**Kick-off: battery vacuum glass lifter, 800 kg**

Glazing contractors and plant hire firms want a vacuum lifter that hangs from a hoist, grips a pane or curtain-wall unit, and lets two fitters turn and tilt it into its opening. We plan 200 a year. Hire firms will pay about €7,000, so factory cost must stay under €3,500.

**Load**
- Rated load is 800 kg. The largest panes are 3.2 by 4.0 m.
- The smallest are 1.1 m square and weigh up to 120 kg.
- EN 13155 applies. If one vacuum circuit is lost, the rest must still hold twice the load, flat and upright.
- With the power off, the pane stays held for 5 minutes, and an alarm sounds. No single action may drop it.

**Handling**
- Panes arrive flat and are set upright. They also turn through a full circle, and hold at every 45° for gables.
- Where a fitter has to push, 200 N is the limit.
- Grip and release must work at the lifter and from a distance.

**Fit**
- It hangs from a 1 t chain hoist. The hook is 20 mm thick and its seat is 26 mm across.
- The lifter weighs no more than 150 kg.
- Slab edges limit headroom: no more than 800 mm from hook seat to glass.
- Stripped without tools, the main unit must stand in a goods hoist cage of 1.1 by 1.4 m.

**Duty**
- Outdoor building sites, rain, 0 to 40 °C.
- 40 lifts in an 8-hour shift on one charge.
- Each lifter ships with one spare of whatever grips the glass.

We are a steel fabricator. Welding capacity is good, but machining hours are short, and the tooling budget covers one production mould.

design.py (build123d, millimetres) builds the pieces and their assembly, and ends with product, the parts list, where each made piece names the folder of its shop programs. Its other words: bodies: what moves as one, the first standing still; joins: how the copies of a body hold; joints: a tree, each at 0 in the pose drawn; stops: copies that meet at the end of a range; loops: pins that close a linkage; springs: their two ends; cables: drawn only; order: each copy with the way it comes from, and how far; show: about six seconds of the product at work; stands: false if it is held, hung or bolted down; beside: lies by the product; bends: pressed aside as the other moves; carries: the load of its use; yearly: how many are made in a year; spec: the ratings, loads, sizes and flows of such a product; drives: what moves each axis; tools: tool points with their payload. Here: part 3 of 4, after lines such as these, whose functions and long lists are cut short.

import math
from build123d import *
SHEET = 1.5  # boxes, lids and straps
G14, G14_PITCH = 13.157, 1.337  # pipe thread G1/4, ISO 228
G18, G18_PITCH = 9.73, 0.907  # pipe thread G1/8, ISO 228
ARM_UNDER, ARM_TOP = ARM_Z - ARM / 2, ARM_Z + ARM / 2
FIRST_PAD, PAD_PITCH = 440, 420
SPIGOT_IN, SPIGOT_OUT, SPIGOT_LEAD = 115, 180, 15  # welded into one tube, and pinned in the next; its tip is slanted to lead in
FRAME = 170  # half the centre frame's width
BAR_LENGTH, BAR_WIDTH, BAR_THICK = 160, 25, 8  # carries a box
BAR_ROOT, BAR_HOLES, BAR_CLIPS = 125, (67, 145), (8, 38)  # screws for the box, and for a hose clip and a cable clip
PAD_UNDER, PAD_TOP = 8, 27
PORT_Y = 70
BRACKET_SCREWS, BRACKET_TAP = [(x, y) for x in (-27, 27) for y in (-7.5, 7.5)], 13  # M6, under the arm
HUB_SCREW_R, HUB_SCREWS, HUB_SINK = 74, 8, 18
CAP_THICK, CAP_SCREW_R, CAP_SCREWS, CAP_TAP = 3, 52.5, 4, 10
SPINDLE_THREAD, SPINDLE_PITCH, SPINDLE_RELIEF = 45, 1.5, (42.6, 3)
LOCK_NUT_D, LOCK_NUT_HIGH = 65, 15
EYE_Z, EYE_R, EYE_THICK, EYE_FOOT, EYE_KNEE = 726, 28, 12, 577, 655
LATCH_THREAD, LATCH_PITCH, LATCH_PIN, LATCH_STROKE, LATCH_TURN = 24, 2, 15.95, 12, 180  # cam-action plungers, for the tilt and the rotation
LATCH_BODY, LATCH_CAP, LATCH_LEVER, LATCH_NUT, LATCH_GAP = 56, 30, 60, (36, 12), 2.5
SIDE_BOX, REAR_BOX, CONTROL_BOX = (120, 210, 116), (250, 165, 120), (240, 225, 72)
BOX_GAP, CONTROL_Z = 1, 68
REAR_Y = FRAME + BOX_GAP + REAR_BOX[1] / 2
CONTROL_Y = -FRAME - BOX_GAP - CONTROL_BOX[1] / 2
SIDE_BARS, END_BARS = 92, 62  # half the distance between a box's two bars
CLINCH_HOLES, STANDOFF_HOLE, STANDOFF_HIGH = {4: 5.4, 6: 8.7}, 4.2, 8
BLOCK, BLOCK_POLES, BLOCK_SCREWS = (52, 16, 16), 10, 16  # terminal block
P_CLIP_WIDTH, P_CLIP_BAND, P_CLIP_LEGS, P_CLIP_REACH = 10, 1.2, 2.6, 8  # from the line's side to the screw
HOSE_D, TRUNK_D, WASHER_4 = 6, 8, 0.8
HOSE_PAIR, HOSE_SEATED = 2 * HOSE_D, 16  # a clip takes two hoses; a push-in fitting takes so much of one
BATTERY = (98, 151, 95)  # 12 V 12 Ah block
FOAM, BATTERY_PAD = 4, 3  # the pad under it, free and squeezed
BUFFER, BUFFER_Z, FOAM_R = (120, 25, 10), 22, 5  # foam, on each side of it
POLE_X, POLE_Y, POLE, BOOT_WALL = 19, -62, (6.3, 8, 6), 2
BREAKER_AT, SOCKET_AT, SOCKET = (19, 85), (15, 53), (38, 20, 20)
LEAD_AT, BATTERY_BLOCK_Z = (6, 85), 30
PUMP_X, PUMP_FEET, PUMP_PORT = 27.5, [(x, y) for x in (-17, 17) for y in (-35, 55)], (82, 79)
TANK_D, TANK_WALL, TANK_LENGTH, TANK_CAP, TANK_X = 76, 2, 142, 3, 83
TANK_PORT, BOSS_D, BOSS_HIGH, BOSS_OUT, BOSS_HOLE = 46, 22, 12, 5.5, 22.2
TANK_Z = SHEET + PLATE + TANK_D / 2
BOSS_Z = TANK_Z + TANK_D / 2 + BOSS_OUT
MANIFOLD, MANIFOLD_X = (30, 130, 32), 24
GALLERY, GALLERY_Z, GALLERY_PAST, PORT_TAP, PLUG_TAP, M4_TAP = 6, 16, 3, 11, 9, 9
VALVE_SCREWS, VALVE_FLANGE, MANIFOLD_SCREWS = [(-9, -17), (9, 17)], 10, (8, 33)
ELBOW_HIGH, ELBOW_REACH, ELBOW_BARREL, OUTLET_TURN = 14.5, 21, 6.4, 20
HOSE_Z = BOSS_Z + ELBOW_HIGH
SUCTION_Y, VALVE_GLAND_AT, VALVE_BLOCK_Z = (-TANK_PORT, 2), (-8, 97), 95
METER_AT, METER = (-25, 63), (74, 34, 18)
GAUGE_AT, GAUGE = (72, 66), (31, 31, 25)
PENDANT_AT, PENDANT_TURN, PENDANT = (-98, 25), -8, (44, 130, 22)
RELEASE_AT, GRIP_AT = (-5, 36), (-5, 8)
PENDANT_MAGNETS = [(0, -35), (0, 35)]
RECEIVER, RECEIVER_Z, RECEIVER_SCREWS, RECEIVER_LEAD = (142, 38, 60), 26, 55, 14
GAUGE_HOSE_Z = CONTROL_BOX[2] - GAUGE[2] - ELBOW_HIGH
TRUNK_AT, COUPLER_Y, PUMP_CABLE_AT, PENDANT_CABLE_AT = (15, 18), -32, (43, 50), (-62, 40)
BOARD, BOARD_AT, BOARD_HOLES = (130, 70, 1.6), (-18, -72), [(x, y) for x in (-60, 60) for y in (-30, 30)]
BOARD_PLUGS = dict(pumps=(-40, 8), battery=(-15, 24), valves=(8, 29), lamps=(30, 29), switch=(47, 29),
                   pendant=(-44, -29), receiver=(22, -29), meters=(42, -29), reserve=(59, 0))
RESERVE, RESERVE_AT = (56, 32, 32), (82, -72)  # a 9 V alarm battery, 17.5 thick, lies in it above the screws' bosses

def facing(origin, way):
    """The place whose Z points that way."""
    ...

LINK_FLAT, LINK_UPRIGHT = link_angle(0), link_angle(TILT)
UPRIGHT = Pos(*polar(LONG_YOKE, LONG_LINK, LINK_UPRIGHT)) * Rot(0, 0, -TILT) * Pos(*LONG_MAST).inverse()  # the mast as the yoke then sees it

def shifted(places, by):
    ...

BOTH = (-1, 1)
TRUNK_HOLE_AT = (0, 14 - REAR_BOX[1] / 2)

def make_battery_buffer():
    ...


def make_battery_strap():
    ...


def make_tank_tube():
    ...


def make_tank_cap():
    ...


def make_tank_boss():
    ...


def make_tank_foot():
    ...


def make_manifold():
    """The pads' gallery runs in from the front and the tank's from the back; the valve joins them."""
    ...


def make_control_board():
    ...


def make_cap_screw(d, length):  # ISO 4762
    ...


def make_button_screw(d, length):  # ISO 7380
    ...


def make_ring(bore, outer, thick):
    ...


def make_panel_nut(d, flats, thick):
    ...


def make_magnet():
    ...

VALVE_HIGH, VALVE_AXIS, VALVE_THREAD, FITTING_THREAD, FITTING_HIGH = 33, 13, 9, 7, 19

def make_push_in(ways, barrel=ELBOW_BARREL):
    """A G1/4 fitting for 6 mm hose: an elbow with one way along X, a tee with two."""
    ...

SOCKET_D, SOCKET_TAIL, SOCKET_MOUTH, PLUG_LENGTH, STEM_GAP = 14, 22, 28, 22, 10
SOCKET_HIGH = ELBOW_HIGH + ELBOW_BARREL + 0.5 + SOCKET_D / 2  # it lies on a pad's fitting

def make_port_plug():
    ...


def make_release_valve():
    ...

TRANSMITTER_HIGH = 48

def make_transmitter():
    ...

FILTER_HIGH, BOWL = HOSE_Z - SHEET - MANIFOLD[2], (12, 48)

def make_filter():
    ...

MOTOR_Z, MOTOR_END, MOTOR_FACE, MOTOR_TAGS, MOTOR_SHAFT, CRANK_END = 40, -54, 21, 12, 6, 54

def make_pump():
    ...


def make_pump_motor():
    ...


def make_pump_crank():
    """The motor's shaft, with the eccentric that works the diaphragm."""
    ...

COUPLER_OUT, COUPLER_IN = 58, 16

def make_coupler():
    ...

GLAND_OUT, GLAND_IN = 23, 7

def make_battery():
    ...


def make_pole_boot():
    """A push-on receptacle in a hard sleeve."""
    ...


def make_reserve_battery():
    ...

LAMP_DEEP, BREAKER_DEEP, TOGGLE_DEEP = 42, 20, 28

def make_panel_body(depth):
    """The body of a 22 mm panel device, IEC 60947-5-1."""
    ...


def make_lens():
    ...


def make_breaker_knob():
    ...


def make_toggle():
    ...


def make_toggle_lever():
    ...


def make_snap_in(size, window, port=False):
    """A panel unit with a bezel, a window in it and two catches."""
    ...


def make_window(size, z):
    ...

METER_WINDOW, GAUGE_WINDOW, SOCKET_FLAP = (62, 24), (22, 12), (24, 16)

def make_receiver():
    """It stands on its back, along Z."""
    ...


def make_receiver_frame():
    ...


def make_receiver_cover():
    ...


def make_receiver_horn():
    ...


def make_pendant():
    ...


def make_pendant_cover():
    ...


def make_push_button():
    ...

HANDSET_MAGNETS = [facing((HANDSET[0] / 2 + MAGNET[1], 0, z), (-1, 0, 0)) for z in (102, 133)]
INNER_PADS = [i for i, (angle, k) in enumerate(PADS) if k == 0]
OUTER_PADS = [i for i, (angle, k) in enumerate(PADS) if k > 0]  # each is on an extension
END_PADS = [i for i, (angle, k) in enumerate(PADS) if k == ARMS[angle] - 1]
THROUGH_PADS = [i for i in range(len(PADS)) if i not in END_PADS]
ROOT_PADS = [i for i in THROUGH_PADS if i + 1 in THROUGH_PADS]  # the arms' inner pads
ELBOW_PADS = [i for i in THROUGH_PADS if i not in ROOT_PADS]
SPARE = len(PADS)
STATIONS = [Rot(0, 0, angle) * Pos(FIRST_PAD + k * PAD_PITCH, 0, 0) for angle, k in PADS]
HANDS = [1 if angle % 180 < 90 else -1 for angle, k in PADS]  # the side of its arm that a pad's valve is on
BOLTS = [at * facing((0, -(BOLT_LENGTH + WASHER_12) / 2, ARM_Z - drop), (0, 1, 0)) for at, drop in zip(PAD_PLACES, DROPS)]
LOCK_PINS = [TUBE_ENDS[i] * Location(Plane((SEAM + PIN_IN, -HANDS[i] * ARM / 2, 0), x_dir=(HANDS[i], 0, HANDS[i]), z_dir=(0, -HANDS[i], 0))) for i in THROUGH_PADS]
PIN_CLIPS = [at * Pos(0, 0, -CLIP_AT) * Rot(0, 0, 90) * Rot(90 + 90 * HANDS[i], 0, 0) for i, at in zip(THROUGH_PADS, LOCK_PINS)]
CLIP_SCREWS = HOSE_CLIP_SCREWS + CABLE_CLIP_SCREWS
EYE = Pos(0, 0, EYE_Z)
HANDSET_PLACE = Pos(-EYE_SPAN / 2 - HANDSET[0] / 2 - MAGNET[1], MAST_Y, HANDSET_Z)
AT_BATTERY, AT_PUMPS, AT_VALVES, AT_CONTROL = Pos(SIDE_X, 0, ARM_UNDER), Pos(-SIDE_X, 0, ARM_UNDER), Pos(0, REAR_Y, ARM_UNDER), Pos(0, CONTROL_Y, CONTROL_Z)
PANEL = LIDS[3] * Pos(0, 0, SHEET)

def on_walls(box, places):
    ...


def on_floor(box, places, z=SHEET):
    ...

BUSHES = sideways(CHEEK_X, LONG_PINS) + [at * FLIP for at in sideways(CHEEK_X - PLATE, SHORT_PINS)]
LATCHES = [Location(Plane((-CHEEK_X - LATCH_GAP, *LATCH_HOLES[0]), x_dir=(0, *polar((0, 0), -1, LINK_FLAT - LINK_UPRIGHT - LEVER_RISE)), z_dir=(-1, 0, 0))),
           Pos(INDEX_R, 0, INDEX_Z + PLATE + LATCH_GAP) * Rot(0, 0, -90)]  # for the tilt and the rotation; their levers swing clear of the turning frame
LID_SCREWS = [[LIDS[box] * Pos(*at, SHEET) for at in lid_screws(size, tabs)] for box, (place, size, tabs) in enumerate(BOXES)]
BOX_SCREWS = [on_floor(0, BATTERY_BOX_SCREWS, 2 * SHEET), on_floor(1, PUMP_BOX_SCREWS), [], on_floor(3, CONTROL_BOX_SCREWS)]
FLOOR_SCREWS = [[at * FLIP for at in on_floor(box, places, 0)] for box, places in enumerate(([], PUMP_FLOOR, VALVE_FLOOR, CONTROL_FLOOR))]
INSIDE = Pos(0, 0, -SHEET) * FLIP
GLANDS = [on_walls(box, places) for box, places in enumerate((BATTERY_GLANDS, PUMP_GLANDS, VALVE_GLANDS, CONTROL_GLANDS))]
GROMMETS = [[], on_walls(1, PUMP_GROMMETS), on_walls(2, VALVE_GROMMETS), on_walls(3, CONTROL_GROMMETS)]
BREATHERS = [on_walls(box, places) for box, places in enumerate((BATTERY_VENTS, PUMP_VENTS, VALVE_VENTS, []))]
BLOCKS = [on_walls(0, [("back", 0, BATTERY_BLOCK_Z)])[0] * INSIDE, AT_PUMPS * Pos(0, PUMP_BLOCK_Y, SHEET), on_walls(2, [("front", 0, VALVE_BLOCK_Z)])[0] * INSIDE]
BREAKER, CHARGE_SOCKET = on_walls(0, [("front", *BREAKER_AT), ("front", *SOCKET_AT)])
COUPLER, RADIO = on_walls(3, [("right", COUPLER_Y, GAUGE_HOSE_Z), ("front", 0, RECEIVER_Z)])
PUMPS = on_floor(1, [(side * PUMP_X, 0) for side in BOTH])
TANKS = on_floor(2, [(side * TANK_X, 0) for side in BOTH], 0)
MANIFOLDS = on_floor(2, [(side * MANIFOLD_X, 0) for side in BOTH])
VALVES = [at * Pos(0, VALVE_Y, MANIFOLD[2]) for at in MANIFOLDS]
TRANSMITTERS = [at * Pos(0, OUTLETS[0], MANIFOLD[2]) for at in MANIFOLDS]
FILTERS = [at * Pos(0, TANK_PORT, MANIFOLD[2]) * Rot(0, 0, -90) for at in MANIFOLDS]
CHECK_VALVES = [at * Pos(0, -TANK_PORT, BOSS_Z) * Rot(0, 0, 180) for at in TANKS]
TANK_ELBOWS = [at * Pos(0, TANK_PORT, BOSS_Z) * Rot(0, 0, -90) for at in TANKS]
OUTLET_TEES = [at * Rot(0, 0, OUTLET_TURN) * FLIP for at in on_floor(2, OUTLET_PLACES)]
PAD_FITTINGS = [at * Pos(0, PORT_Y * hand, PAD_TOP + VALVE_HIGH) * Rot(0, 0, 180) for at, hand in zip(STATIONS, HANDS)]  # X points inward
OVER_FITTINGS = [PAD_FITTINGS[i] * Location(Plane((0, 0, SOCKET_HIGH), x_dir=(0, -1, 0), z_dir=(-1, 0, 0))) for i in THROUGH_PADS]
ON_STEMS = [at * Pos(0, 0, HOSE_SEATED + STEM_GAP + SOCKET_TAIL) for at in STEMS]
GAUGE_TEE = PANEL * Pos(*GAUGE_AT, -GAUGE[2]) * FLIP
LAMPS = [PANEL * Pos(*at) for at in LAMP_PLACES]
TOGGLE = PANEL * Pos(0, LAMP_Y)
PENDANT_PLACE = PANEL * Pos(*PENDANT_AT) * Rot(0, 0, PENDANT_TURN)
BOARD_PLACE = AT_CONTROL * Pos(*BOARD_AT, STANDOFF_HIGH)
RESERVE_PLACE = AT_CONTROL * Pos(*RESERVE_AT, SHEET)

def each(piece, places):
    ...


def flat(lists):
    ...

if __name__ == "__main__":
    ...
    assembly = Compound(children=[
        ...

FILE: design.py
        *each(make_battery_buffer(), [at * INSIDE for at in on_walls(0, [("left", 0, BUFFER_Z), ("right", 0, BUFFER_Z)])]),  # Battery buffer
        AT_BATTERY * Pos(0, 0, SHEET + BATTERY_PAD) * make_battery(),  # Battery-1
        *each(make_pole_boot(), on_floor(0, [(side * POLE_X, POLE_Y) for side in BOTH], SHEET + BATTERY_PAD + BATTERY[2])),  # Pole boot
        *each(make_battery_strap(), [Pos(BAR_ROOT + hole, 0, ARM_UNDER + SHEET) for hole in BAR_HOLES]),  # Battery strap
        BREAKER * make_panel_body(BREAKER_DEEP),  # Breaker-1
        BREAKER * make_breaker_knob(),  # Breaker knob-1
        BREAKER * make_panel_nut(22, 26, 5),  # Breaker nut-1
        CHARGE_SOCKET * make_snap_in(SOCKET, SOCKET_FLAP),  # Charging socket-1
        CHARGE_SOCKET * make_window(SOCKET_FLAP, 3),  # Charging socket flap-1
        *each(make_pump(), PUMPS),  # Pump
        *each(make_pump_motor(), PUMPS),  # Pump motor
        *each(make_pump_crank(), PUMPS),  # Pump crank

        *each(make_tank_tube(), [at * Pos(0, 0, TANK_Z) for at in TANKS]),  # Tank tube
        *each(make_tank_cap(), [at * facing((0, end * TANK_LENGTH / 2, TANK_Z), (0, end, 0)) for at in TANKS for end in BOTH]),  # Tank cap
        *each(make_tank_boss(), [at * Pos(0, end * TANK_PORT, BOSS_Z) for at in TANKS for end in BOTH]),  # Tank boss
        *each(make_tank_foot(), [at * Pos(0, 0, SHEET) for at in TANKS]),  # Tank foot
        *each(make_push_in([1], 8), CHECK_VALVES),  # Check valve
        *each(make_manifold(), MANIFOLDS),  # Manifold
        *each(make_port_plug(), [at * facing((0, end * MANIFOLD[1] / 2, GALLERY_Z), (0, end, 0)) for at in MANIFOLDS for end in BOTH]),  # Port plug
        *each(make_release_valve(), VALVES),  # Release valve
        *each(make_cap_screw(4, 16), [at * Pos(*screw, VALVE_FLANGE) for at in VALVES for screw in VALVE_SCREWS]),  # Valve screw
        *each(make_transmitter(), TRANSMITTERS),  # Vacuum transmitter
        *each(make_filter(), FILTERS),  # Filter
        *each(make_ring(24, 28, BOWL[1]), [at * Pos(0, 0, BOWL[0]) for at in FILTERS]),  # Filter bowl

        *each(make_ring(3, STANDOFF_HOLE, STANDOFF_HIGH), on_floor(3, shifted(BOARD_HOLES, BOARD_AT), 0)),  # Standoff
        BOARD_PLACE * make_control_board(),  # Control board-1
        *each(make_button_screw(3, 6), [BOARD_PLACE * Pos(*at, BOARD[2]) for at in BOARD_HOLES]),  # Board screw
        RESERVE_PLACE * make_reserve_battery(),  # Alarm battery-1
        COUPLER * make_coupler(),  # Coupler-1
        COUPLER * Pos(0, 0, 9) * make_ring(16, 23, 27),  # Coupler sleeve-1
        COUPLER * make_panel_nut(16, 22, 5),  # Coupler nut-1
        RADIO * make_receiver(),  # Receiver-1
        RADIO * make_receiver_frame(),  # Receiver frame-1
        RADIO * make_receiver_cover(),  # Receiver cover-1
        RADIO * make_receiver_horn(),  # Receiver horn-1
        PANEL * Pos(*METER_AT) * make_snap_in(METER, METER_WINDOW),  # Battery meter-1
        PANEL * Pos(*METER_AT) * make_window(METER_WINDOW, 3),  # Battery meter display-1
        PANEL * Pos(*GAUGE_AT) * make_snap_in(GAUGE, GAUGE_WINDOW, port=True),  # Vacuum gauge-1
        PANEL * Pos(*GAUGE_AT) * make_window(GAUGE_WINDOW, 3),  # Vacuum gauge display-1
        LAMPS[0] * make_panel_body(LAMP_DEEP),  # Alarm lamp-1
        LAMPS[0] * make_lens(),  # Alarm lamp lens-1
        LAMPS[0] * make_panel_nut(22, 26, 5),  # Alarm lamp nut-1
        LAMPS[1] * make_panel_body(LAMP_DEEP),  # Ready lamp-1
        LAMPS[1] * make_lens(),  # Ready lamp lens-1
        LAMPS[1] * make_panel_nut(22, 26, 5),  # Ready lamp nut-1
        TOGGLE * make_toggle(),  # Power switch-1
        TOGGLE * make_toggle_lever(),  # Power switch lever-1
        TOGGLE * Pos(0, 0, SHEET + 3) * make_panel_nut(12, 19, 3),  # Power switch nut-1
        PENDANT_PLACE * make_pendant(),  # Pendant-1
        PENDANT_PLACE * make_pendant_cover(),  # Pendant cover-1
        PENDANT_PLACE * Pos(*RELEASE_AT, PENDANT[2] + 2) * make_push_button(),  # Release button-1
        PENDANT_PLACE * Pos(*GRIP_AT, PENDANT[2] + 2) * make_push_button(),  # Grip button-1
        PENDANT_PLACE * facing((0, PENDANT[1] / 2, PENDANT[2] / 2), (0, 1, 0)) * make_push_button(),  # Enable button-1
        *each(make_magnet(), [HANDSET_PLACE * at for at in HANDSET_MAGNETS] + [PENDANT_PLACE * Pos(*at) for at in PENDANT_MAGNETS]),  # Magnet
    ])


# ---------------------------------------------------------------- hoses and cables

def spot(place, x=0, y=0, z=0):
    return (place * Pos(x, y, z)).position


def line(d, finish, corners, radius=None, bodies=("frame", "frame", "frame")):
    """A hose or cable through its corners, each rounded; bodies carry its start, its run and its end."""
    corners = [Vector(c) for c in corners]
    legs = [b - a for a, b in zip(corners, corners[1:])]
    ways = [leg.normalized() for leg in legs]
    cuts = [0, *[math.tan(math.radians(a.get_angle(b)) / 2) for a, b in zip(ways, ways[1:])], 0]
    room = [leg.length / max(a + b, 1e-6) for leg, a, b in zip(legs, cuts, cuts[1:])]
    points = [(corners[0], ways[0])]
    for k in range(1, len(legs)):
        cut = cuts[k] * min(radius or 3.5 * d, room[k - 1], room[k])
        points += [(corners[k] - ways[k - 1] * cut, ways[k - 1]), (corners[k] + ways[k] * cut, ways[k])]
    points.append((corners[-1], ways[-1]))
    points = [p for p, q in zip(points, points[1:]) if (q[0] - p[0]).length > 0.5] + points[-1:]
    owners = [bodies[0], *[bodies[1]] * (len(points) - 2), bodies[2]]
    return {"d": d, "finish": finish, "through": [[body, [round(v, 2) for v in at], [round(v, 4) for v in way]] for body, (at, way) in zip(owners, points)]}


def carrier(i):
    return "frame" if i in INNER_PADS else f"extension {OUTER_PADS.index(i) + 1}"


def beside_arm(i, along, z, out=0):
    return spot(STATIONS[i], along, HANDS[i] * (PORT_Y + out), z)


def mouth(fitting, out=-HOSE_SEATED, way=1):
    """In line with a mouth of an elbow or tee; a hose ends inside it."""
    return spot(fitting, way * (ELBOW_REACH + out), 0, ELBOW_HIGH)


def plug(name, high=1):
    return spot(BOARD_PLACE, *BOARD_PLUGS[name], BOARD[2] + high)


TEE_Z, SOCKET_Z = (PAD_TOP + VALVE_HIGH + high for high in (ELBOW_HIGH, SOCKET_HIGH))
TAIL_END, PLUG_END = HOSE_SEATED - SOCKET_TAIL, SOCKET_MOUTH + PLUG_LENGTH - HOSE_SEATED  # where a coupler's hoses end
HOSE, BLACK_HOSE, SHEATH = "light grey plastic", "black plastic", "black rubber"
UNDER_X, TRUNK_X = (BAR_ROOT + screw + P_CLIP_REACH + d / 2 for screw, d in zip(BAR_CLIPS, (HOSE_PAIR, TRUNK_D)))  # the runs under the frame, in their clips
UNDER_Z, CLIPPED_Z = (ARM_UNDER - BAR_THICK - P_CLIP_BAND - d / 2 for d in (HOSE_PAIR, TRUNK_D))
A_X, B_X = UNDER_X + HOSE_D / 2, UNDER_X - HOSE_D / 2
TRUNK_Z, CLIPPED_Y = 30, SIDE_BARS + 25


def extension_hose(i, socket, rest):
    """From a coupler's plug at pad i to the next extension."""
    return line(HOSE_D, HOSE, [spot(socket, z=PLUG_END), spot(socket, z=PLUG_END + 65), *rest], 400, (f"pad {i + 1}", carrier(i + 1), f"pad {i + 2}"))


def over_hose(i, socket):
    """From the coupler over a pad: down to the middle pad's elbow, or on to the end pad."""
    if i + 1 in END_PADS:
        top = PAD_TOP + VALVE_HIGH + FITTING_HIGH
        rest = [beside_arm(i + 1, -110, 125, -15), *[beside_arm(i + 1, 0, z) for z in (160, top, top - HOSE_SEATED)]]
    else:
        rest = [beside_arm(i, PAD_PITCH / 2, SOCKET_Z - 4, 35), beside_arm(i + 1, -80, TEE_Z), mouth(PAD_FITTINGS[i + 1])]
    return extension_hose(i, socket, rest)


def feed_hose(arm, corners, over=False, lead=75):
    """To an arm's inner pad, or to the coupler over it."""
    i = INNER_PADS[arm]
    z, end = (SOCKET_Z, TAIL_END) if over else (TEE_Z, HOSE_SEATED - ELBOW_REACH)
    return line(HOSE_D, HOSE, [*corners, beside_arm(i, -lead, z), beside_arm(i, end, z)], 45, ("frame", "frame", f"pad {i + 1}"))


def outlet(tee, side, x, y=0):
    """Out of a tee under the valve box, past its neighbour, and to that place beside the box."""
    clear = mouth(tee, 50 if side * tee.position.X < 0 else 15, side)
    return [mouth(tee, way=side), mouth(tee, 5, side), (clear.X, clear.Y, clear.Z - 2), (side * x, y or clear.Y, UNDER_Z - 1)]


def board_lead(start, out, name, d=3):
    """From a part in the control box, at one height, and down into its plug."""
    end = plug(name)
    return line(d, SHEATH, [start, *out, (end.X, end.Y, Vector(out[-1] if out else start).Z), end])


A_FRONT, A_BACK, B_FRONT, B_BACK = OUTLET_TEES
GAUGE_Y, GAUGE_Z = CONTROL_Y + GAUGE_AT[1], CONTROL_Z + GAUGE_HOSE_Z

hoses = [  # each arm has a line of each circuit; the two swap heights between its first pads, so that the circuits alternate
    *[over_hose(i, socket) for i, socket in zip(THROUGH_PADS, OVER_FITTINGS)],
    *[extension_hose(i, socket, [beside_arm(i, PAD_PITCH * 0.6, TEE_Z + 4, -15), beside_arm(i + 1, -90, SOCKET_Z), beside_arm(i + 1, TAIL_END, SOCKET_Z)]) for i, socket in zip(ROOT_PADS, ON_STEMS)],
    feed_hose(0, outlet(B_BACK, 1, 125)),
    feed_hose(0, [*outlet(A_BACK, 1, 130, 285), beside_arm(0, -110, SOCKET_Z, 15)], True),
    feed_hose(1, outlet(A_BACK, -1, A_X, 270)),
    feed_hose(1, [*outlet(B_BACK, -1, 135), beside_arm(3, -130, SOCKET_Z, -10)], True),
    feed_hose(2, [*outlet(B_FRONT, -1, B_X), (-B_X, CLIPPED_Y, UNDER_Z), (-B_X, -255, UNDER_Z)]),
    feed_hose(2, [*outlet(A_FRONT, -1, A_X), (-A_X, CLIPPED_Y, UNDER_Z), (-A_X, -220, UNDER_Z), beside_arm(6, -130, SOCKET_Z, -20)], True),
    line(HOSE_D, HOSE, [*outlet(A_FRONT, 1, A_X, 235), (A_X, CLIPPED_Y, UNDER_Z), (A_X, GAUGE_Y, UNDER_Z), (A_X, GAUGE_Y, GAUGE_Z), mouth(GAUGE_TEE)]),
    line(HOSE_D, HOSE, [mouth(GAUGE_TEE, way=-1), (28, GAUGE_Y, GAUGE_Z), (28, CONTROL_Y + COUPLER_Y, GAUGE_Z), spot(COUPLER, z=HOSE_SEATED - COUPLER_IN)]),
    feed_hose(3, [spot(COUPLER, z=COUPLER_OUT - HOSE_SEATED), spot(COUPLER, z=COUPLER_OUT + 18)], lead=42),
    feed_hose(3, [*outlet(B_FRONT, 1, B_X, 218), (B_X, CLIPPED_Y, UNDER_Z), (B_X, -240, UNDER_Z), beside_arm(9, -115, SOCKET_Z - 20, -28), beside_arm(9, -80, SOCKET_Z + 5, -24)], True, 40),
    *[line(HOSE_D, HOSE, [spot(at, ELBOW_REACH - HOSE_SEATED, 0, FILTER_HIGH), spot(at, ELBOW_REACH + 35, 0, FILTER_HIGH), mouth(elbow, 35), mouth(elbow)], 29)
      for at, elbow in zip(FILTERS, TANK_ELBOWS)],
    line(HOSE_D, BLACK_HOSE, [spot(PUMPS[0], 0, PUMP_PORT[0] - HOSE_SEATED, PUMP_PORT[1]), spot(GROMMETS[1][0], z=45), spot(GROMMETS[2][0], z=75), mouth(CHECK_VALVES[0])], 70),
    line(HOSE_D, BLACK_HOSE, [spot(PUMPS[1], 0, PUMP_PORT[0] - HOSE_SEATED, PUMP_PORT[1]), spot(GROMMETS[1][1], z=110), (-190, 310, 150), spot(GROMMETS[2][1], z=30),
                              spot(GROMMETS[2][1], z=-18), spot(AT_VALVES, -TANK_X, -TANK_PORT / 2, HOSE_Z), spot(AT_VALVES, -MANIFOLD_X, -TANK_PORT / 2, HOSE_Z),
                              mouth(CHECK_VALVES[1], 32), mouth(CHECK_VALVES[1])], 45),
]

POLE_Z = SHEET + BATTERY_PAD + BATTERY[2] + 3.5
GAP_X = BATTERY[0] / 2 + 5  # between the battery and the box's sides
BLOCK_Y = SIDE_BOX[1] / 2 - SHEET - BLOCK[2] / 2
CHARGING_LEAD = [(SOCKET_AT[0] + SOCKET[0] / 2, -93, SOCKET_AT[1]), (GAP_X, -93, SOCKET_AT[1]), (GAP_X, 60, 42), (GAP_X, BLOCK_Y, BATTERY_BLOCK_Z), (BLOCK[0] / 2, BLOCK_Y, BATTERY_BLOCK_Z)]
CHARGING_PAIR = 4  # between its two wires


def in_battery_box(*corners):
    return [spot(AT_BATTERY, *c) for c in corners]


wires = [
    line(3, "red plastic", in_battery_box((POLE_X, POLE_Y - 4, POLE_Z), (POLE_X, -80, POLE_Z), (POLE_X, -90, BREAKER_AT[1] + 11))),
    line(3, "red plastic", in_battery_box((BREAKER_AT[0] + 11, -90, BREAKER_AT[1]), (GAP_X, -90, BREAKER_AT[1]), (GAP_X, BLOCK_Y, 60), (18, BLOCK_Y, 60), (18, BLOCK_Y, BATTERY_BLOCK_Z + BLOCK[1] / 2))),
    line(3, SHEATH, in_battery_box((-POLE_X, POLE_Y - 4, POLE_Z), (-POLE_X, -90, POLE_Z), (-GAP_X, -90, 95), (-GAP_X, BLOCK_Y, 60), (-18, BLOCK_Y, 60), (-18, BLOCK_Y, BATTERY_BLOCK_Z + BLOCK[1] / 2))),
    *[line(3, finish, in_battery_box(*[(x, y, z + side * CHARGING_PAIR / 2) for x, y, z in CHARGING_LEAD])) for side, finish in zip(BOTH, ("red plastic", SHEATH))],
    line(7, SHEATH, [*in_battery_box((LEAD_AT[0], BLOCK_Y - 8, BATTERY_BLOCK_Z + BLOCK[1] / 2), (LEAD_AT[0], 80, LEAD_AT[1])), spot(GLANDS[0][0], z=65), spot(GLANDS[2][0], z=70),
                     spot(GLANDS[2][0], z=-REAR_BOX[0] / 2), spot(BLOCKS[2], z=BLOCK[2])], 21),
    line(TRUNK_D, SHEATH, [spot(AT_VALVES, *TRUNK_HOLE_AT, VALVE_BLOCK_Z - BLOCK[1] / 2), (0, REAR_Y + TRUNK_HOLE_AT[1], TRUNK_Z - 2), (TRUNK_X, REAR_Y + TRUNK_HOLE_AT[1], TRUNK_Z),
                     (TRUNK_X, CLIPPED_Y, CLIPPED_Z), (TRUNK_X, -CLIPPED_Y, CLIPPED_Z), (TRUNK_X, -FRAME, TRUNK_Z), (TRUNK_X, CONTROL_Y + TRUNK_AT[0], TRUNK_Z), spot(GLANDS[3][0], z=TRUNK_X - CONTROL_BOX[0] / 2),
                     (plug("battery").X, CONTROL_Y + TRUNK_AT[0], CONTROL_Z + TRUNK_AT[1]), plug("battery", 4.2)], 26),
    line(3.5, SHEATH, [plug("battery", 4.2), plug("battery", 22), plug("valves", 22), plug("valves")], 11),
    *[line(3, SHEATH, [spot(at, z=TRANSMITTER_HIGH), spot(at, z=TRANSMITTER_HIGH + 12), spot(BLOCKS[2], side * 18, 0, BLOCK[2])]) for at, side in zip(TRANSMITTERS, BOTH)],
    *[line(3, SHEATH, [spot(at, 0, -13, 42), spot(at, 0, -24, 42), spot(at, -side * 16, -40, 48), spot(BLOCKS[2], side * 8, 4, BLOCK[2])]) for at, side in zip(VALVES, BOTH)],
    line(7, SHEATH, [plug("pumps", 3.7), spot(GLANDS[3][1], 60, -33, -32), *[spot(GLANDS[3][1], z=z) for z in (-32, -GLAND_IN, GLAND_OUT, 50)],
                     spot(GLANDS[1][0], z=85), spot(GLANDS[1][0], z=-GLAND_IN), spot(GLANDS[1][0], z=-30), spot(BLOCKS[1], 0, -3, BLOCK[2])], 70),
    *[line(2.5, finish, [spot(at, tag * MOTOR_TAGS, MOTOR_END - 5, MOTOR_Z), spot(at, tag * MOTOR_TAGS, MOTOR_END - 19, MOTOR_Z), spot(BLOCKS[1], side * 12.5 + tag * 5, 4, BLOCK[2])])
      for at, side in zip(PUMPS, BOTH) for tag, finish in zip(BOTH, ("red plastic", SHEATH))],
    *[board_lead(spot(at, 0, -11, -28), [spot(at, 0, -28, -28)], "lamps") for at in LAMPS],
    board_lead(spot(TOGGLE, 0, -13, -20), [spot(TOGGLE, 0, -28, -20)], "switch"),
    board_lead(spot(PANEL, *METER_AT, -METER[2]), [spot(PANEL, *METER_AT, -35), spot(PANEL, METER_AT[0], -75, -35)], "meters"),
    board_lead(spot(PANEL, GAUGE_AT[0], GAUGE_AT[1] - GAUGE[1] / 2, -15), [spot(PANEL, 90, 20, -15), spot(PANEL, 90, -70, -15)], "meters"),
    board_lead(spot(RADIO, 0, RECEIVER_LEAD, -5), [spot(RADIO, x, RECEIVER_LEAD, z) for x, z in ((0, -34), (28, -34), (28, -11.5))], "receiver"),
    board_lead(spot(RESERVE_PLACE, -20, 8, RESERVE[2]), [spot(RESERVE_PLACE, -20, 8, RESERVE[2] + 12)], "reserve"),
    line(5, SHEATH, [spot(PENDANT_PLACE, 0, -PENDANT[1] / 2 - 18, PENDANT[2] / 2), spot(PENDANT_PLACE, 0, -PENDANT[1] / 2 - 35, PENDANT[2] / 2), (-50, -440, 150), (-55, -465, 40),
                     (-125, -430, 50), *[spot(GLANDS[3][2], z=z) for z in (60, GLAND_OUT, -54)], plug("pendant", 30), plug("pendant")], 40),
]


# ---------------------------------------------------------------- product

def names(piece, *numbers):
    return [f"{piece}-{n}" for n in numbers]


def all_of(piece, count, first=1):
    return names(piece, *range(first, first + count))


def share(piece, lists, box):
    """The copies that belong to one box."""
    return all_of(piece, len(lists[box]), 1 + sum(map(len, lists[:box])))


def made(material, finish, *pieces, **more):
    return {name: {"folder": name.lower().replace(" ", "_"), "material": material, "finish": finish, **more} for name in pieces}


def thread(male, d, pitch, start, end):
    return {"male": male, "d": d, "pitch": pitch, "from": list(start), "to": list(end)}


def unit(bought, *parts):
    """A bought unit; each part is its name, material, finish, grams and threads."""
    return {name: {"bought": bought, "material": material, "finish": finish, "grams": grams, **({"threads": threads} if threads else {})} for name, material, finish, grams, *threads in parts}


def tapped(places):
    return [thread(False, 4, 0.7, (x, y, 0), (x, y, M4_TAP)) for x, y in places]


def stud(d, pitch, length):
    return thread(True, d, pitch, (0, 0, 0), (0, 0, -length))


def panel_nut(d, pitch=1.5, thick=5):
    return thread(False, d, pitch, (0, 0, -SHEET), (0, 0, -SHEET - thick))


YELLOW, LEMON, S355, S235, QT = "#ffb90a paint", "#f4e532 plastic", "structural steel S355", "mild steel S235", "alloy steel 42CrMo4"
PORT_STUD, PAIR = stud(G14, G14_PITCH, FITTING_THREAD), [(side * BLOCK_SCREWS, 0) for side in BOTH]
pieces = {
    **made(S355, YELLOW, "Hub plate", "Frame tube", "Arm stub", "Box bar", "Rear bar", "Extension tube", "Root spigot", "Spigot", "Index plate", "Yoke block", "Quadrant",
           "Latch lug", "Tilt link", "Foot link", "Link sleeve", "Mast tube", "Mast cap", "Foot cheek", "Eye cheek", "Hub cap"),
    **made(S355, YELLOW, "Rail post", "Handrail"),  # they tie the arms together, and are strained as these bend
    **made(S235, YELLOW, "Rail cap"),
    **made(S235, "dark grey paint", "Tank tube", "Tank cap", "Tank boss", "Tank foot"),
    **made("steel DC01", YELLOW, "Battery box", "Pump box", "Valve box", "Control box", "Side lid", "Valve lid", "Control panel"),
    **made("steel DC01", "zinc steel", "Battery strap"),
    **made(S355, "zinc steel", "Pad bracket"),  # ordered as S355MC, EN 10149-2, which bends at a radius of one thickness
    **made("free-cutting steel 11SMnPb30", "zinc steel", "Spring seat"),
    **made("steel C45", "blackened steel", "Hub", "Bearing spacer", "Seal ring"),
    **made(QT, "blackened steel", "Spindle", "Tilt pin", "Link pin", "Eye pin"),
    **made("aluminium 6061-T6", "polished aluminium", "Pad plate"),
    **made("aluminium 6061-T6", "aluminium", "Manifold"),
    **made("rubber NBR", "black rubber", "Pad seal", "Pad mat"),
    **made("foam", "black rubber", "Battery pad", "Battery buffer", "Side gasket", "Valve gasket", "Panel gasket"),  # soft closed-cell sheet
    **made("stainless steel 304", "stainless steel", "Pad spring"),
    **made("FR4", "green", "Control board"),
    "Bracket screw": {"bought": "ISO4762 M6x14"}, "Valve screw": {"bought": "ISO4762 M4x16"}, "Hub screw": {"bought": "ISO10642 M8x30"},
    "Cap screw": {"bought": "ISO7380 M5x10"}, "Box screw": {"bought": "ISO7380 M6x10"}, "Board screw": {"bought": "ISO7380 M3x6"},
    "Lid screw": {"bought": "ISO7380 M4x8"}, "Floor screw": {"bought": "ISO7380 M4x8"}, "Wall screw": {"bought": "ISO7380 M4x8"},
    "Clip screw": {"bought": "ISO7380 M4x8"}, "Clip washer": {"bought": "ISO7089 M4"},
    "Hose clip": {"bought": "nylon P-clip 12 mm, 10 wide, M4, black", "material": "pa6", "finish": "black plastic", "grams": 0.9, "flexible": True},
    "Cable clip": {"bought": "nylon P-clip 8 mm, 10 wide, M4, black", "material": "pa6", "finish": "black plastic", "grams": 0.75, "flexible": True},
    "Pad washer": {"bought": "ISO7089 M12"}, "Pad nut": {"bought": "ISO7040 M10"}, "Tilt nut": {"bought": "ISO7040 M12"}, "Tilt washer": {"bought": "ISO7089 M12"},
    "Clinch nut": {"bought": "CLINCH M4"}, "Rear nut": {"bought": "CLINCH M6"}, "Rear screw": {"bought": "ISO7380 M6x16"}, "Standoff": {"bought": "STANDOFF M3x8"},
    **unit("flanged composite bush 20 x 23 x 11.5, flange 30", ("Tilt bush", "mild steel strip with sintered bronze and PTFE lining", "tin-plated steel", 12)),
    **unit("shim ring 20 x 28 x 2, steel, DIN 988", ("Tilt shim", "steel", "steel", 4.7)),
    **unit("shim ring 50 x 62 x 1, steel, DIN 988", ("Bearing shim", "steel", "steel", 8.3)),
    **unit("slotted spring pin ISO 8752 6 x 30, heavy duty", ("Spring pin", "spring steel", "blackened steel", 4)),
    **unit("cam-action indexing plunger M24 x 2, hardened 16 mm pin, stroke 12, 180 degree lever with rest notch, side load 8 kN",
           ("Latch body", "steel", "zinc steel", 115, thread(True, LATCH_THREAD, LATCH_PITCH, (0, 0, 0), (0, 0, 40))), ("Latch pin", "hardened steel", "blackened steel", 200)),
    **unit("thin nut ISO 8675 M24 x 2, zinc-plated", ("Latch nut", "steel", "zinc steel", 60, thread(False, LATCH_THREAD, LATCH_PITCH, (0, 0, 0), (0, 0, LATCH_NUT[1])))),
    **unit("shoulder screw 12 x 65, M10, ISO 7379, 12.9, zinc flake", ("Pad bolt", "alloy steel 12.9", "zinc steel", 80, thread(True, 10, 1.5, (0, 0, -3), (0, 0, -16)))),
    **unit("clevis pin ISO2341 B 12 x 60, 3.2 mm cross hole, zinc-plated", ("Lock pin", "free-cutting steel", "zinc steel", 62)),
    "Pin clip": {"bought": "R-clip 2.5 mm, for 9 to 13 mm pin, DIN11024, zinc-plated", "material": "spring steel", "finish": "zinc steel", "grams": 4.1, "flexible": True},
    "Magnet": {"bought": "MAGNET 25x4"}, "Spindle set screw": {"bought": "ISO4026 M8x20"},
    "Eye circlip": {"bought": "shaft circlip DIN 471 22 x 1.2, groove 21 x 1.3", "material": "spring steel", "finish": "blackened steel", "grams": 1.5, "flexible": True},
    **unit("taper roller bearing 30210, 50 x 90 x 21.75", ("Bearing cup", "bearing steel 100Cr6", "ground steel", 178), ("Bearing cone", "bearing steel 100Cr6", "ground steel", 362)),
    **unit("rotary shaft seal 70 x 90 x 10, type A, nbr", ("Lip seal", "rubber", "black rubber", 50)),
    **unit("self-locking slotted shaft nut GUK M45 x 1.5", ("Spindle nut", "steel", "zinc steel", 170, thread(False, SPINDLE_THREAD, SPINDLE_PITCH, (0, 0, 0), (0, 0, LOCK_NUT_HIGH)))),
    **unit("vacuum ball valve G1/4, 8 mm bore, male to female, with wing",
           ("Pad valve", "brass", "nickel", 62, stud(G14, G14_PITCH, VALVE_THREAD), thread(False, G14, G14_PITCH, (0, 0, VALVE_HIGH), (0, 0, VALVE_HIGH - VALVE_THREAD))),
           ("Pad valve handle", "aluminium", "aluminium", 7)),
    **unit("push-in branch tee G1/4, 6 mm tube, swivelling", ("Hose tee", "brass", "nickel", 30, PORT_STUD)),
    **unit("push-in elbow G1/4, 6 mm tube, swivelling", ("Hose elbow", "brass", "nickel", 21, PORT_STUD)),
    **unit("push-in pneumatic fitting G1/4, 6 mm tube, straight", ("Hose fitting", "brass", "nickel", 21, PORT_STUD)),
    **unit("in-line quick coupler for vacuum, self-sealing socket and plug, 6 mm tube", ("Hose socket", "brass", "black paint", 32), ("Hose plug", "brass", "nickel", 12)),
    **unit("double stem 6 x 42 for push-in fittings", ("Hose stem", "brass", "nickel", 5)),
    "Socket tie": {"bought": "cable tie 3.6 x 140, nylon, 180 N", "material": "pa6", "finish": "black plastic", "grams": 0.4, "flexible": True},
    **unit("push-in elbow with check valve G1/4, 6 mm tube, opens at 1 kPa", ("Check valve", "brass", "brass", 35, PORT_STUD)),
    **unit("screw-in suction screen G1/4", ("Pad screen", "bronze", "brass", 6, PORT_STUD)),
    **unit("screw plug G1/8 with sealing ring, DIN 908", ("Port plug", "brass", "nickel", 6, stud(G18, G18_PITCH, 6))),
    **unit("bulkhead quick coupler M16 x 1.5, 6 mm tube", ("Coupler", "brass", "nickel", 70, stud(16, 1.5, COUPLER_IN)), ("Coupler sleeve", "aluminium", "#1d4f86 paint", 15),
           ("Coupler nut", "brass", "nickel", 9, panel_nut(16))),
    **unit("latching 3/2 vacuum solenoid valve, two coils, flange with O-rings, 12 V 4 W pulse", ("Release valve", "brass", "black plastic", 170)),
    **unit("vacuum transmitter G1/4, -100 to 0 kPa as 0.5 to 4.5 V, 5 V 10 mA", ("Vacuum transmitter", "stainless steel 304", "stainless steel", 55, PORT_STUD)),
    **unit("vacuum bowl filter G1/4, 6 mm tube, 40 micron", ("Filter", "pa6", "black plastic", 40, PORT_STUD), ("Filter bowl", "pc", "clear", 10)),
    **unit("DC motor 12 V 4 A with diaphragm vacuum pump, 32 L/min, -85 kPa, on rubber mounts", ("Pump", "aluminium", "aluminium", 520, *tapped(PUMP_FEET)), ("Pump motor", "steel", "black paint", 520),
           ("Pump crank", "steel", "steel", 40)),
    **unit("sealed lead-acid battery 12 V 12 Ah, 151 x 98 x 95", ("Battery", "abs", "dark grey plastic", 3700)),
    **unit("fully insulated push-on receptacle 6.3 mm, for 2.5 mm2", ("Pole boot", "pa6", "black plastic", 1.5)),
    **unit("9 V alkaline battery 6LR61 in a case with lid", ("Alarm battery", "abs", "black plastic", 65, *tapped(PAIR))),
    **unit("plug-in terminal block, 10 keyed poles, 2.5 mm2, 24 A", ("Terminal block", "pa6", "green plastic", 25, *tapped(PAIR))),
    **unit("black nylon gland M16 x 1.5 with lock nut, clamps 4 to 10 mm", ("Gland", "pa6", "black plastic", 6.4, stud(16, 1.5, GLAND_IN)), ("Gland nut", "pa6", "black plastic", 1.3, panel_nut(16))),
    **{name: {"bought": f"push-in rubber {kind}, for a 12 mm hole in 1.5 mm sheet", "material": "rubber", "finish": "black rubber", "grams": grams, "flexible": True}
       for name, kind, grams in (("Grommet", "grommet with a tapered lip, 6 mm bore", 1), ("Trunk grommet", "grommet with a tapered lip, 8 mm bore", 0.9),
                                 ("Breather", "breather plug with a filter and a rain cap", 1.5))},
    **unit("rotary battery switch with circuit breaker 20 A, 22 mm", ("Breaker", "pa6", "black plastic", 30, stud(22, 1.5, 12)), ("Breaker knob", "pa6", "black plastic", 5),
           ("Breaker nut", "pa6", "black plastic", 2, panel_nut(22))),
    **unit("snap-in charging socket with flap, 2 poles, 12 V 20 A", ("Charging socket", "pa6", "black plastic", 18), ("Charging socket flap", "pa6", "grey plastic", 1)),
    **unit("snap-in battery meter 12 V 10 mA", ("Battery meter", "abs", "black plastic", 35), ("Battery meter display", "glass", "#26211f plastic", 4)),
    **unit("snap-in digital vacuum gauge G1/4, 12 V 30 mA",
           ("Vacuum gauge", "abs", "white plastic", 45, thread(False, G14, G14_PITCH, (0, 0, -GAUGE[2]), (0, 0, VALVE_THREAD - GAUGE[2]))), ("Vacuum gauge display", "glass", "black plastic", 1)),
    **unit("signal lamp with buzzer 22 mm, LED, 9 to 12 V 20 mA, red", ("Alarm lamp", "pa6", "black plastic", 16, stud(22, 1.5, 27)), ("Alarm lamp lens", "pc", "#c4161c plastic", 4),
           ("Alarm lamp nut", "pa6", "black plastic", 2, panel_nut(22))),
    **unit("signal lamp 22 mm, LED, 12 V 20 mA, green", ("Ready lamp", "pa6", "black plastic", 14, stud(22, 1.5, 27)), ("Ready lamp lens", "pc", "#1fb877 plastic", 4),
           ("Ready lamp nut", "pa6", "black plastic", 2, panel_nut(22))),
    **unit("toggle switch M12, on-off, DPST, 10 A", ("Power switch", "pa6", "black plastic", 25, thread(True, 12, 0.75, (0, 0, -SHEET), (0, 0, 11 - SHEET))),
           ("Power switch lever", "brass", "chrome", 3), ("Power switch nut", "brass", "blackened steel", 3, panel_nut(12, 0.75, 3))),
    **unit("pendant station with grip, guarded release and enable buttons, pockets for magnets in its back", ("Pendant", "abs", "black plastic", 130), ("Pendant cover", "abs", LEMON, 10),
           ("Release button", "abs", "#d8452f plastic", 2), ("Grip button", "abs", "#2f8f6a plastic", 2), ("Enable button", "abs", "black plastic", 2)),
    **unit("radio remote receiver 12 V 50 mA, three relay contacts",
           ("Receiver", "abs", "black plastic", 220, *tapped([(side * RECEIVER_SCREWS, RECEIVER_LEAD) for side in BOTH])),
           ("Receiver frame", "aluminium", "aluminium", 30), ("Receiver cover", "abs", LEMON, 35), ("Receiver horn", "aluminium", "aluminium", 8)),
    **unit("radio remote handset with cells, pockets for magnets in its side", ("Handset", "abs", LEMON, 240), ("Handset bumper", "abs", "#cfc4b4 plastic", 40), ("Handset aerial", "abs", "black plastic", 20)),
    # The hook is the crane's: it carries the lifter and is no part of it
    "Crane hook": {"bought": "hook block of a 1 t chain hoist", "material": "steel", "finish": "#f2661f paint", "grams": 1200, "prop": True},
}


def fitting_of(i):
    return next(f"{piece}-{first + pads.index(i)}" for piece, first, pads in (("Hose tee", 1, ROOT_PADS), ("Hose elbow", len(TANKS) + 1, ELBOW_PADS), ("Hose fitting", 1, END_PADS + [SPARE])) if i in pads)


def couplers_of(i):
    return [n for n, pad in enumerate(THROUGH_PADS + ROOT_PADS, 1) if pad == i]


def stems_of(i):
    return [f"Hose stem-{n}" for n, pad in enumerate(ROOT_PADS, 1) if pad == i]


def pad_parts(i):
    own = [f"{piece}-{i + 1}" for piece in ("Pad plate", "Pad seal", "Pad mat", "Pad screen", "Pad bracket", "Pad valve", "Pad valve handle")]
    return own + all_of("Bracket screw", len(BRACKET_SCREWS), len(BRACKET_SCREWS) * i + 1) + [fitting_of(i)]


def coupler_parts(i):
    return names("Hose socket", *couplers_of(i)) + names("Hose plug", *couplers_of(i)) + names("Socket tie", *couplers_of(i)[:1]) + stems_of(i)


def mount_parts(i):
    return [f"{piece}-{i + 1}" for piece in ("Pad bolt", "Pad washer", "Pad nut", "Spring seat", "Pad spring")]


def way(place, x=0, y=0, z=1):
    return [round(v, 4) for v in spot(place, x, y, z) - place.position]


def point(place, x=0, y=0, z=0):
    return [round(v, 3) for v in spot(place, x, y, z)]


def put(copies, towards=(0, 0, 1), travel=60):
    return {"put": [copies] if isinstance(copies, str) else copies, "from": list(towards), "travel": travel}


def group(name, first, *steps):
    return {"group": name, "steps": [{"put": [first] if isinstance(first, str) else first}, *steps]}


def one_by_one(copies, places, travel, sense=1):
    return [put(copy, way(at, z=sense), travel) for copy, at in zip(copies, places)]


BELOW, LEFT, RIGHT, FRONT, BACK = (0, 0, -1), (-1, 0, 0), (1, 0, 0), (0, -1, 0), (0, 1, 0)
BOX_NAMES = ["Battery box-1", "Pump box-1", "Valve box-1", "Control box-1"]
LID_NAMES = ["Side lid-1", "Side lid-2", "Valve lid-1", "Control panel-1"]
GASKET_NAMES = ["Side gasket-1", "Side gasket-2", "Valve gasket-1", "Panel gasket-1"]
LID_BREATHER = f"Breather-{len(flat(BREATHERS)) + 1}"
TUBES = [f"Arm stub-{INNER_PADS.index(i) + 1}" if i in INNER_PADS else f"Extension tube-{OUTER_PADS.index(i) + 1}" for i in range(SPARE)]
HOOK, HANDSET_PARTS = ["Crane hook-1"], ["Handset-1", "Handset bumper-1", "Handset aerial-1"]


def by_path(copies, *moves):
    return {"put": [copies] if isinstance(copies, str) else copies, "path": [list(move) for move in moves]}


def shell_steps(box):
    """Clinch nuts, grommets, breathers and glands go into the bare box."""
    nuts, out = share("Clinch nut", LID_SCREWS, box), (0, 0, 130)
    front, back = nuts[:len(nuts) // 2], nuts[len(nuts) // 2:]
    return [by_path(front, (0, 0, -5), (0, 30, 0), out), by_path(back, (0, 0, -5), (0, -30, 0), out),
            *one_by_one(share("Grommet", GROMMETS, box), GROMMETS[box], 8), *one_by_one(share("Breather", BREATHERS, box), BREATHERS[box], 8),
            *one_by_one(share("Gland", GLANDS, box), GLANDS[box], 20),
            *[by_path(nut, way(at, z=-45), out) for nut, at in zip(share("Gland nut", GLANDS, box), GLANDS[box])]]


def pad_group(i):
    plate, seal, mat, screen, bracket, valve, handle, *screws, fitting = pad_parts(i)
    return group(f"pad {i + 1}", plate, put(seal, BELOW, 30), put(mat, BELOW, 20), put(screen, BELOW, 20), put([valve, handle]), put(bracket), put(screws, travel=90))


def mount_steps(i):
    bolt, washer, nut, seat, spring = mount_parts(i)
    outward = way(STATIONS[i], 1, 0, 0)
    return [pad_group(i), group(f"sprung pad {i + 1}", f"@pad {i + 1}", put(spring, travel=90), put(seat, travel=60)), put(f"@sprung pad {i + 1}", BELOW, 80),
            put(bolt, way(BOLTS[i]), 90), *[put(copy, way(BOLTS[i], z=-1), 30) for copy in (washer, nut)], put(fitting_of(i)),
            *[put(stem, outward, 25) for stem in stems_of(i)], *[put([f"Hose socket-{n}", f"Hose plug-{n}"], outward, 25) for n in couplers_of(i)[1:]],
            *flat([put([f"Hose socket-{n}", f"Hose plug-{n}"]), {"put": [f"Socket tie-{n}"], "in_place": "tied"}] for n in couplers_of(i)[:1])]


def spigot_of(i):
    return [f"{piece}-{pads.index(i) + 1}" for piece, pads in (("Root spigot", ROOT_PADS), ("Spigot", ELBOW_PADS)) if i in pads]


def arm_group(i):
    return group(f"arm {i + 1}", TUBES[i], put(spigot_of(i), way(STATIONS[i], 1, 0, 0), SPIGOT_IN + 10))


def extension_steps(n, i):
    welded = [arm_group(i)] if spigot_of(i) else []
    return [*welded, put(f"@arm {i + 1}" if welded else TUBES[i], way(STATIONS[i], 1, 0, 0), SPIGOT_OUT + 15),
            put(f"Lock pin-{n}", way(LOCK_PINS[n - 1]), 70), put(f"Pin clip-{n}", way(PIN_CLIPS[n - 1], -1, 0, 0), 40), *mount_steps(i)]


def tank_group(k):
    return group(f"tank {k + 1}", f"Tank tube-{k + 1}", put(f"Tank cap-{2 * k + 1}", FRONT), put(f"Tank cap-{2 * k + 2}", BACK), put(all_of("Tank boss", 2, 2 * k + 1)),
                 put(f"Tank foot-{k + 1}", BELOW), put([f"Check valve-{k + 1}", f"Hose elbow-{k + 1}"]))


def manifold_group(k):
    return group(f"manifold {k + 1}", f"Manifold-{k + 1}", put(f"Port plug-{2 * k + 1}", FRONT, 20), put(f"Port plug-{2 * k + 2}", BACK, 20), put(f"Release valve-{k + 1}"),
                 put(all_of("Valve screw", 2, 2 * k + 1)), put(f"Vacuum transmitter-{k + 1}"), put([f"Filter-{k + 1}", f"Filter bowl-{k + 1}"]))


def latch_steps(n):
    return [group(f"latch {n}", [f"Latch body-{n}", f"Latch pin-{n}"], put(f"Latch nut-{n}", way(LATCHES[n - 1], z=-1), 50)), put(f"@latch {n}", way(LATCHES[n - 1]), 50)]


def bush_steps(*numbers):
    return [put(f"Tilt bush-{n}", way(BUSHES[n - 1]), 20) for n in numbers]


def link_pin_steps(n):
    return [put(f"Link pin-{n}", RIGHT, 105), put(f"Spring pin-{n}", travel=32)]


def link_steps(n, side):
    return [put(names("Tilt shim", n, n + 2), side, 50), put(f"Tilt link-{n}", side, 45), put(names("Tilt washer", n, n + 2), side, 30), put(names("Tilt nut", n, n + 2), side, 25)]


# Screws without a self-locking nut are set with medium threadlocker; pipe threads and the hub's cap with sealant.
order = [
    *[arm_group(i) for i in INNER_PADS],
    group("frame", "Hub plate-1", *[put(f"Frame tube-{k + 1}", way(Rot(0, 0, 90 * k), 0, 1, 0)) for k in range(4)],
          *[put(f"@arm {i + 1}", way(STATIONS[i], 1, 0, 0), 120) for i in INNER_PADS], put(all_of("Box bar", 4) + all_of("Rear bar", 2), BELOW), put(names("Box bar", 5, 6), FRONT),
          put(all_of("Rail post", 4)), put("Handrail-1"), put(all_of("Rail cap", 2), FRONT)),
    {"put": ["@frame"]},
    put("Hub-1", BELOW, 80), put("Index plate-1"), put(all_of("Hub screw", HUB_SCREWS)),
    put(["Bearing cup-1", "Bearing cone-1"], BELOW), put("Spindle-1", BELOW, 140), put("Bearing spacer-1", travel=120), put("Bearing shim-1", travel=120),
    put(["Bearing cup-2", "Bearing cone-2"], travel=110),
    put("Seal ring-1", travel=90), put("Lip seal-1", travel=90),
    group("yoke", "Yoke block-1", put("Quadrant-1", LEFT), put("Quadrant-2", RIGHT), put("Latch lug-1", RIGHT), *bush_steps(1, 2, 5, 6)),
    put("@yoke", travel=80), put("Spindle nut-1", travel=130), put("Spindle set screw-1", BACK, 30),
    put("Hub cap-1", BELOW, 20), put(all_of("Cap screw", CAP_SCREWS), BELOW, 20),

    group("mast", "Mast tube-1", put("Mast cap-1"), put(["Foot cheek-1", "Eye cheek-1"], LEFT), put(["Foot cheek-2", "Eye cheek-2"], RIGHT), *bush_steps(3, 4, 7, 8)),
    group("foot link", "Foot link-1", put(all_of("Link sleeve", 2), RIGHT)), put("@foot link", travel=140), *link_pin_steps(1),
    put("@mast", FRONT, 45), *link_pin_steps(2),
    put(all_of("Tilt pin", 2), RIGHT, 160), *link_steps(1, LEFT), *link_steps(2, RIGHT), *latch_steps(1), *latch_steps(2),

    group("battery box", BOX_NAMES[0], *shell_steps(0), by_path("Terminal block-1", (0, -30, 0), (0, 0, 120)), put(names("Wall screw", 1, 2), BACK, 20),
          put("Battery pad-1", travel=120), put(all_of("Battery buffer", 2), travel=120)),
    put("@battery box", travel=200), put("Battery-1", travel=120), put(all_of("Pole boot", 2), travel=20), put(all_of("Battery strap", 2), travel=120), put(share("Box screw", BOX_SCREWS, 0), travel=120),
    put(["Charging socket-1", "Charging socket flap-1"], FRONT, 30), put(["Breaker-1", "Breaker knob-1"], FRONT, 30), by_path("Breaker nut-1", (0, BREAKER_DEEP - 0.5, 0), (0, 0, 60)),
    group("pump box", BOX_NAMES[1], *shell_steps(1), *[put([f"Pump-{n}", f"Pump motor-{n}", f"Pump crank-{n}"], travel=120) for n in (1, 2)], put("Terminal block-2", travel=120),
          put(share("Floor screw", FLOOR_SCREWS, 1), BELOW, 20)),
    put("@pump box", travel=200), put(share("Box screw", BOX_SCREWS, 1), travel=120),
    *[tank_group(k) for k in range(2)], *[manifold_group(k) for k in range(2)],
    group("valve box", BOX_NAMES[2], put(all_of("Rear nut", 4), travel=130), *shell_steps(2), put("Trunk grommet-1", BELOW, 8),
          *[by_path(f"@tank {k + 1}", (0, 0, 5), (-side * TANK_X, 0, 0), (0, 0, 130)) for k, side in enumerate(BOTH)], *[put(f"@manifold {k + 1}", travel=130) for k in range(2)],
          put(share("Floor screw", FLOOR_SCREWS, 2), BELOW, 20), put(all_of("Hose tee", len(OUTLET_TEES), len(ROOT_PADS) + 1), BELOW, 20),
          put("Terminal block-3", travel=50), put(names("Wall screw", 3, 4), FRONT, 20)),
    put("@valve box", travel=200), put(all_of("Rear screw", 4), BELOW, 20),
    group("control box", BOX_NAMES[3], put(all_of("Standoff", 4), BELOW, 20), *shell_steps(3), put(["Receiver-1", "Receiver frame-1", "Receiver cover-1", "Receiver horn-1"], FRONT, 30),
          put(names("Wall screw", 5, 6), BACK, 20), put("Alarm battery-1", travel=80), put(share("Floor screw", FLOOR_SCREWS, 3), BELOW, 20),
          put(["Coupler-1", "Coupler sleeve-1"], RIGHT, 30), put("Coupler nut-1", LEFT, 20)),
    put("@control box", travel=200), put(share("Box screw", BOX_SCREWS, 3), travel=80), put("Control board-1", travel=80), put(all_of("Board screw", 4), travel=80),
    group("panel", "Control panel-1", put(["Battery meter-1", "Battery meter display-1"]), put(["Vacuum gauge-1", "Vacuum gauge display-1"]), put(f"Hose tee-{len(ROOT_PADS + OUTLET_TEES) + 1}", BELOW, 20),
          *flat([put([f"{lamp} lamp-1", f"{lamp} lamp lens-1"]), put(f"{lamp} lamp nut-1", BELOW)] for lamp in ("Alarm", "Ready")),
          put(["Power switch-1", "Power switch lever-1"], BELOW), put("Power switch nut-1"), put(GASKET_NAMES[3], BELOW)),
    put("@panel", travel=70), *flat([group(f"lid {box + 1}", LID_NAMES[box], put(GASKET_NAMES[box], BELOW, 10)), put(f"@lid {box + 1}", travel=15)] for box in range(3)),
    put(LID_BREATHER, travel=15), put(all_of("Lid screw", len(flat(LID_SCREWS))), travel=15),
    group("pendant", ["Pendant-1", "Pendant cover-1", "Release button-1", "Grip button-1", "Enable button-1"], put(all_of("Magnet", 2, 3), BELOW, 10)), put("@pendant", travel=20),
    put(all_of("Hose clip", 4) + all_of("Cable clip", 2), BELOW, 20), *[put(all_of(piece, len(CLIP_SCREWS)), BELOW, 20) for piece in ("Clip washer", "Clip screw")],

    *flat(mount_steps(i) for i in INNER_PADS),
    *flat(extension_steps(n, i) for n, i in enumerate(OUTER_PADS, 1)),
    put(HOOK, travel=100), put("Eye pin-1", LEFT, 120), put("Eye circlip-1", RIGHT, 10),
    group("handset", HANDSET_PARTS, put(all_of("Magnet", 2), RIGHT, 10)), put("@handset", LEFT, 30),
    pad_group(SPARE), put(f"@pad {SPARE + 1}"), put(fitting_of(SPARE)),
]

joins = [
    *[["Hub plate-1", f"Frame tube-{n}", "weld"] for n in range(1, 5)],  # MIG fillets throughout, whose beads aren't drawn
    *[[f"Arm stub-{n}", f"Frame tube-{k}", "weld"] for n, pair in enumerate(((1, 4), (1, 2), (2, 3), (3, 4)), 1) for k in pair],
    *[[f"Box bar-{n}", f"Frame tube-{k}", "weld"] for n, k in enumerate((4, 4, 2, 2, 3, 3), 1)], *[[copy, "Frame tube-1", "weld"] for copy in all_of("Rear bar", 2)],
    *flat([[f"Rail post-{n}", f"Arm stub-{n}", "weld"], [f"Rail post-{n}", "Handrail-1", "weld"]] for n in range(1, 5)),
    *[[copy, "Handrail-1", "weld"] for copy in all_of("Rail cap", 2)],
    *[[*spigot_of(i), TUBES[i], "weld"] for i in THROUGH_PADS],  # a fillet round the tube's mouth, and a plug weld 95 behind it
    *[[f"Quadrant-{n}", "Yoke block-1", "weld"] for n in (1, 2)], ["Latch lug-1", "Quadrant-2", "weld"],
    *flat([[f"Link sleeve-{n}", "Foot link-1", "weld"], [f"Spring pin-{n}", f"Link sleeve-{n}", "press"]] for n in (1, 2)),
    *[[copy, "Mast tube-1", "weld"] for copy in ["Mast cap-1", *all_of("Foot cheek", 2), *all_of("Eye cheek", 2)]],
    *[[copy, f"Tank tube-{k + 1}", "weld"] for k in range(2) for copy in [*all_of("Tank cap", 2, 2 * k + 1), *all_of("Tank boss", 2, 2 * k + 1), f"Tank foot-{k + 1}"]],
    *[[f"Tilt bush-{n}", plate, "press"] for n, plate in enumerate(2 * (all_of("Quadrant", 2) + all_of("Foot cheek", 2)), 1)],
    *[[f"Bearing cup-{n}", "Hub-1", "press"] for n in (1, 2)], ["Bearing cone-1", "Spindle-1", "press"], ["Lip seal-1", "Hub-1", "press"],
    *[[f"Socket tie-{n}", copy, "tie"] for n, i in enumerate(THROUGH_PADS, 1) for copy in (f"Hose socket-{n}", fitting_of(i))],
    *[[*stems_of(i), copy, "press"] for i in ROOT_PADS for copy in (f"Hose socket-{couplers_of(i)[1]}", fitting_of(i))],
    *flat([[f"Pad seal-{n}", f"Pad plate-{n}", "snap"], [f"Pad mat-{n}", f"Pad plate-{n}", "glue"]] for n in range(1, SPARE + 2)),
    *[[copy, BOX_NAMES[box], "press"] for box in range(4) for copy in share("Clinch nut", LID_SCREWS, box)],
    *[[copy, "Control box-1", "press"] for copy in all_of("Standoff", 4)], *[[copy, "Valve box-1", "press"] for copy in all_of("Rear nut", 4)],
    *[[copy, "Battery-1", "press"] for copy in all_of("Pole boot", 2)],
    *[[copy, BOX_NAMES[box], "snap"] for box in range(4) for copy in share("Grommet", GROMMETS, box) + share("Breather", BREATHERS, box)],
    ["Trunk grommet-1", "Valve box-1", "snap"], [LID_BREATHER, "Valve lid-1", "snap"],
    ["Charging socket-1", "Battery box-1", "snap"], ["Battery meter-1", "Control panel-1", "snap"], ["Vacuum gauge-1", "Control panel-1", "snap"],
    *[[copy, "Battery box-1", "glue"] for copy in ["Battery pad-1", *all_of("Battery buffer", 2)]], *[[*pair, "glue"] for pair in zip(GASKET_NAMES, LID_NAMES)],
    *flat([[copy, "Handset-1", "glue"], [copy, "Eye cheek-1", "magnet"]] for copy in all_of("Magnet", 2)),
    *flat([[copy, "Pendant-1", "glue"], [copy, "Control panel-1", "magnet"]] for copy in all_of("Magnet", 2, 3)),
]

bodies = {
    "hook": HOOK + pad_parts(SPARE),
    "mast": ["Mast tube-1", "Mast cap-1", "Eye pin-1", "Eye circlip-1", *HANDSET_PARTS, *flat(all_of(piece, 2) for piece in ("Foot cheek", "Eye cheek", "Magnet")), *names("Tilt bush", 3, 4, 7, 8)],
    "tilt links": [*all_of("Tilt link", 2), *all_of("Tilt pin", 2), *flat(all_of(piece, 4) for piece in ("Tilt shim", "Tilt washer", "Tilt nut")), "Latch body-1", "Latch nut-1"],
    "foot link": ["Foot link-1", *flat(all_of(piece, 2) for piece in ("Link sleeve", "Link pin", "Spring pin"))],
    "tilt latch": ["Latch pin-1"],
    "yoke": ["Yoke block-1", *all_of("Quadrant", 2), *names("Tilt bush", 1, 2, 5, 6), "Latch lug-1", "Latch body-2", "Latch nut-2", "Spindle-1", "Spindle nut-1", "Spindle set screw-1",
             "Seal ring-1", "Bearing spacer-1", "Bearing shim-1", *all_of("Bearing cone", 2)],
    "index pin": ["Latch pin-2"],
    **{carrier(i): [TUBES[i], *spigot_of(i), *mount_parts(i)[:-1]] for i in OUTER_PADS},
    **{f"{piece.lower()} {n}": [f"{piece}-{n}"] for n in range(1, len(LOCK_PINS) + 1) for piece in ("Lock pin", "Pin clip")},
    **{f"pump {n}": [f"Pump crank-{n}"] for n in (1, 2)},
    **{f"pad {n}": [copy for copy in pad_parts(n - 1) if "handle" not in copy] + coupler_parts(n - 1) + [f"Pad spring-{n}"] for n in range(1, SPARE + 1)},
    **{f"pad valve {n}": [f"Pad valve handle-{n}"] for n in range(1, SPARE + 1)},
}
elsewhere = set(flat(bodies.values()))
bodies["frame"] = [copy for step in flat(s.get("steps", [s]) for s in order) for copy in step["put"] if copy[0] != "@" and copy not in elsewhere]

SWING = 45  # it swings freely on the hook
EYE_UPRIGHT = spot(UPRIGHT, 0, EYE_Z)
LEAN = round(math.degrees(math.atan2(EYE_UPRIGHT.Y, EYE_UPRIGHT.X)))  # an upright pane hangs 13 degrees off plumb, since the eye must pass over the arms
LINK_SWING = round(LINK_FLAT - LINK_UPRIGHT, 2)  # the long links turn 103 degrees on the yoke while the frame tilts 90
joints = [
    {"name": "swing", "type": "hinge", "on": "hook", "moves": "mast", "at": point(EYE), "axis": [1, 0, 0], "range": [-SWING, SWING], "slack": True, "holds_by": "load"},
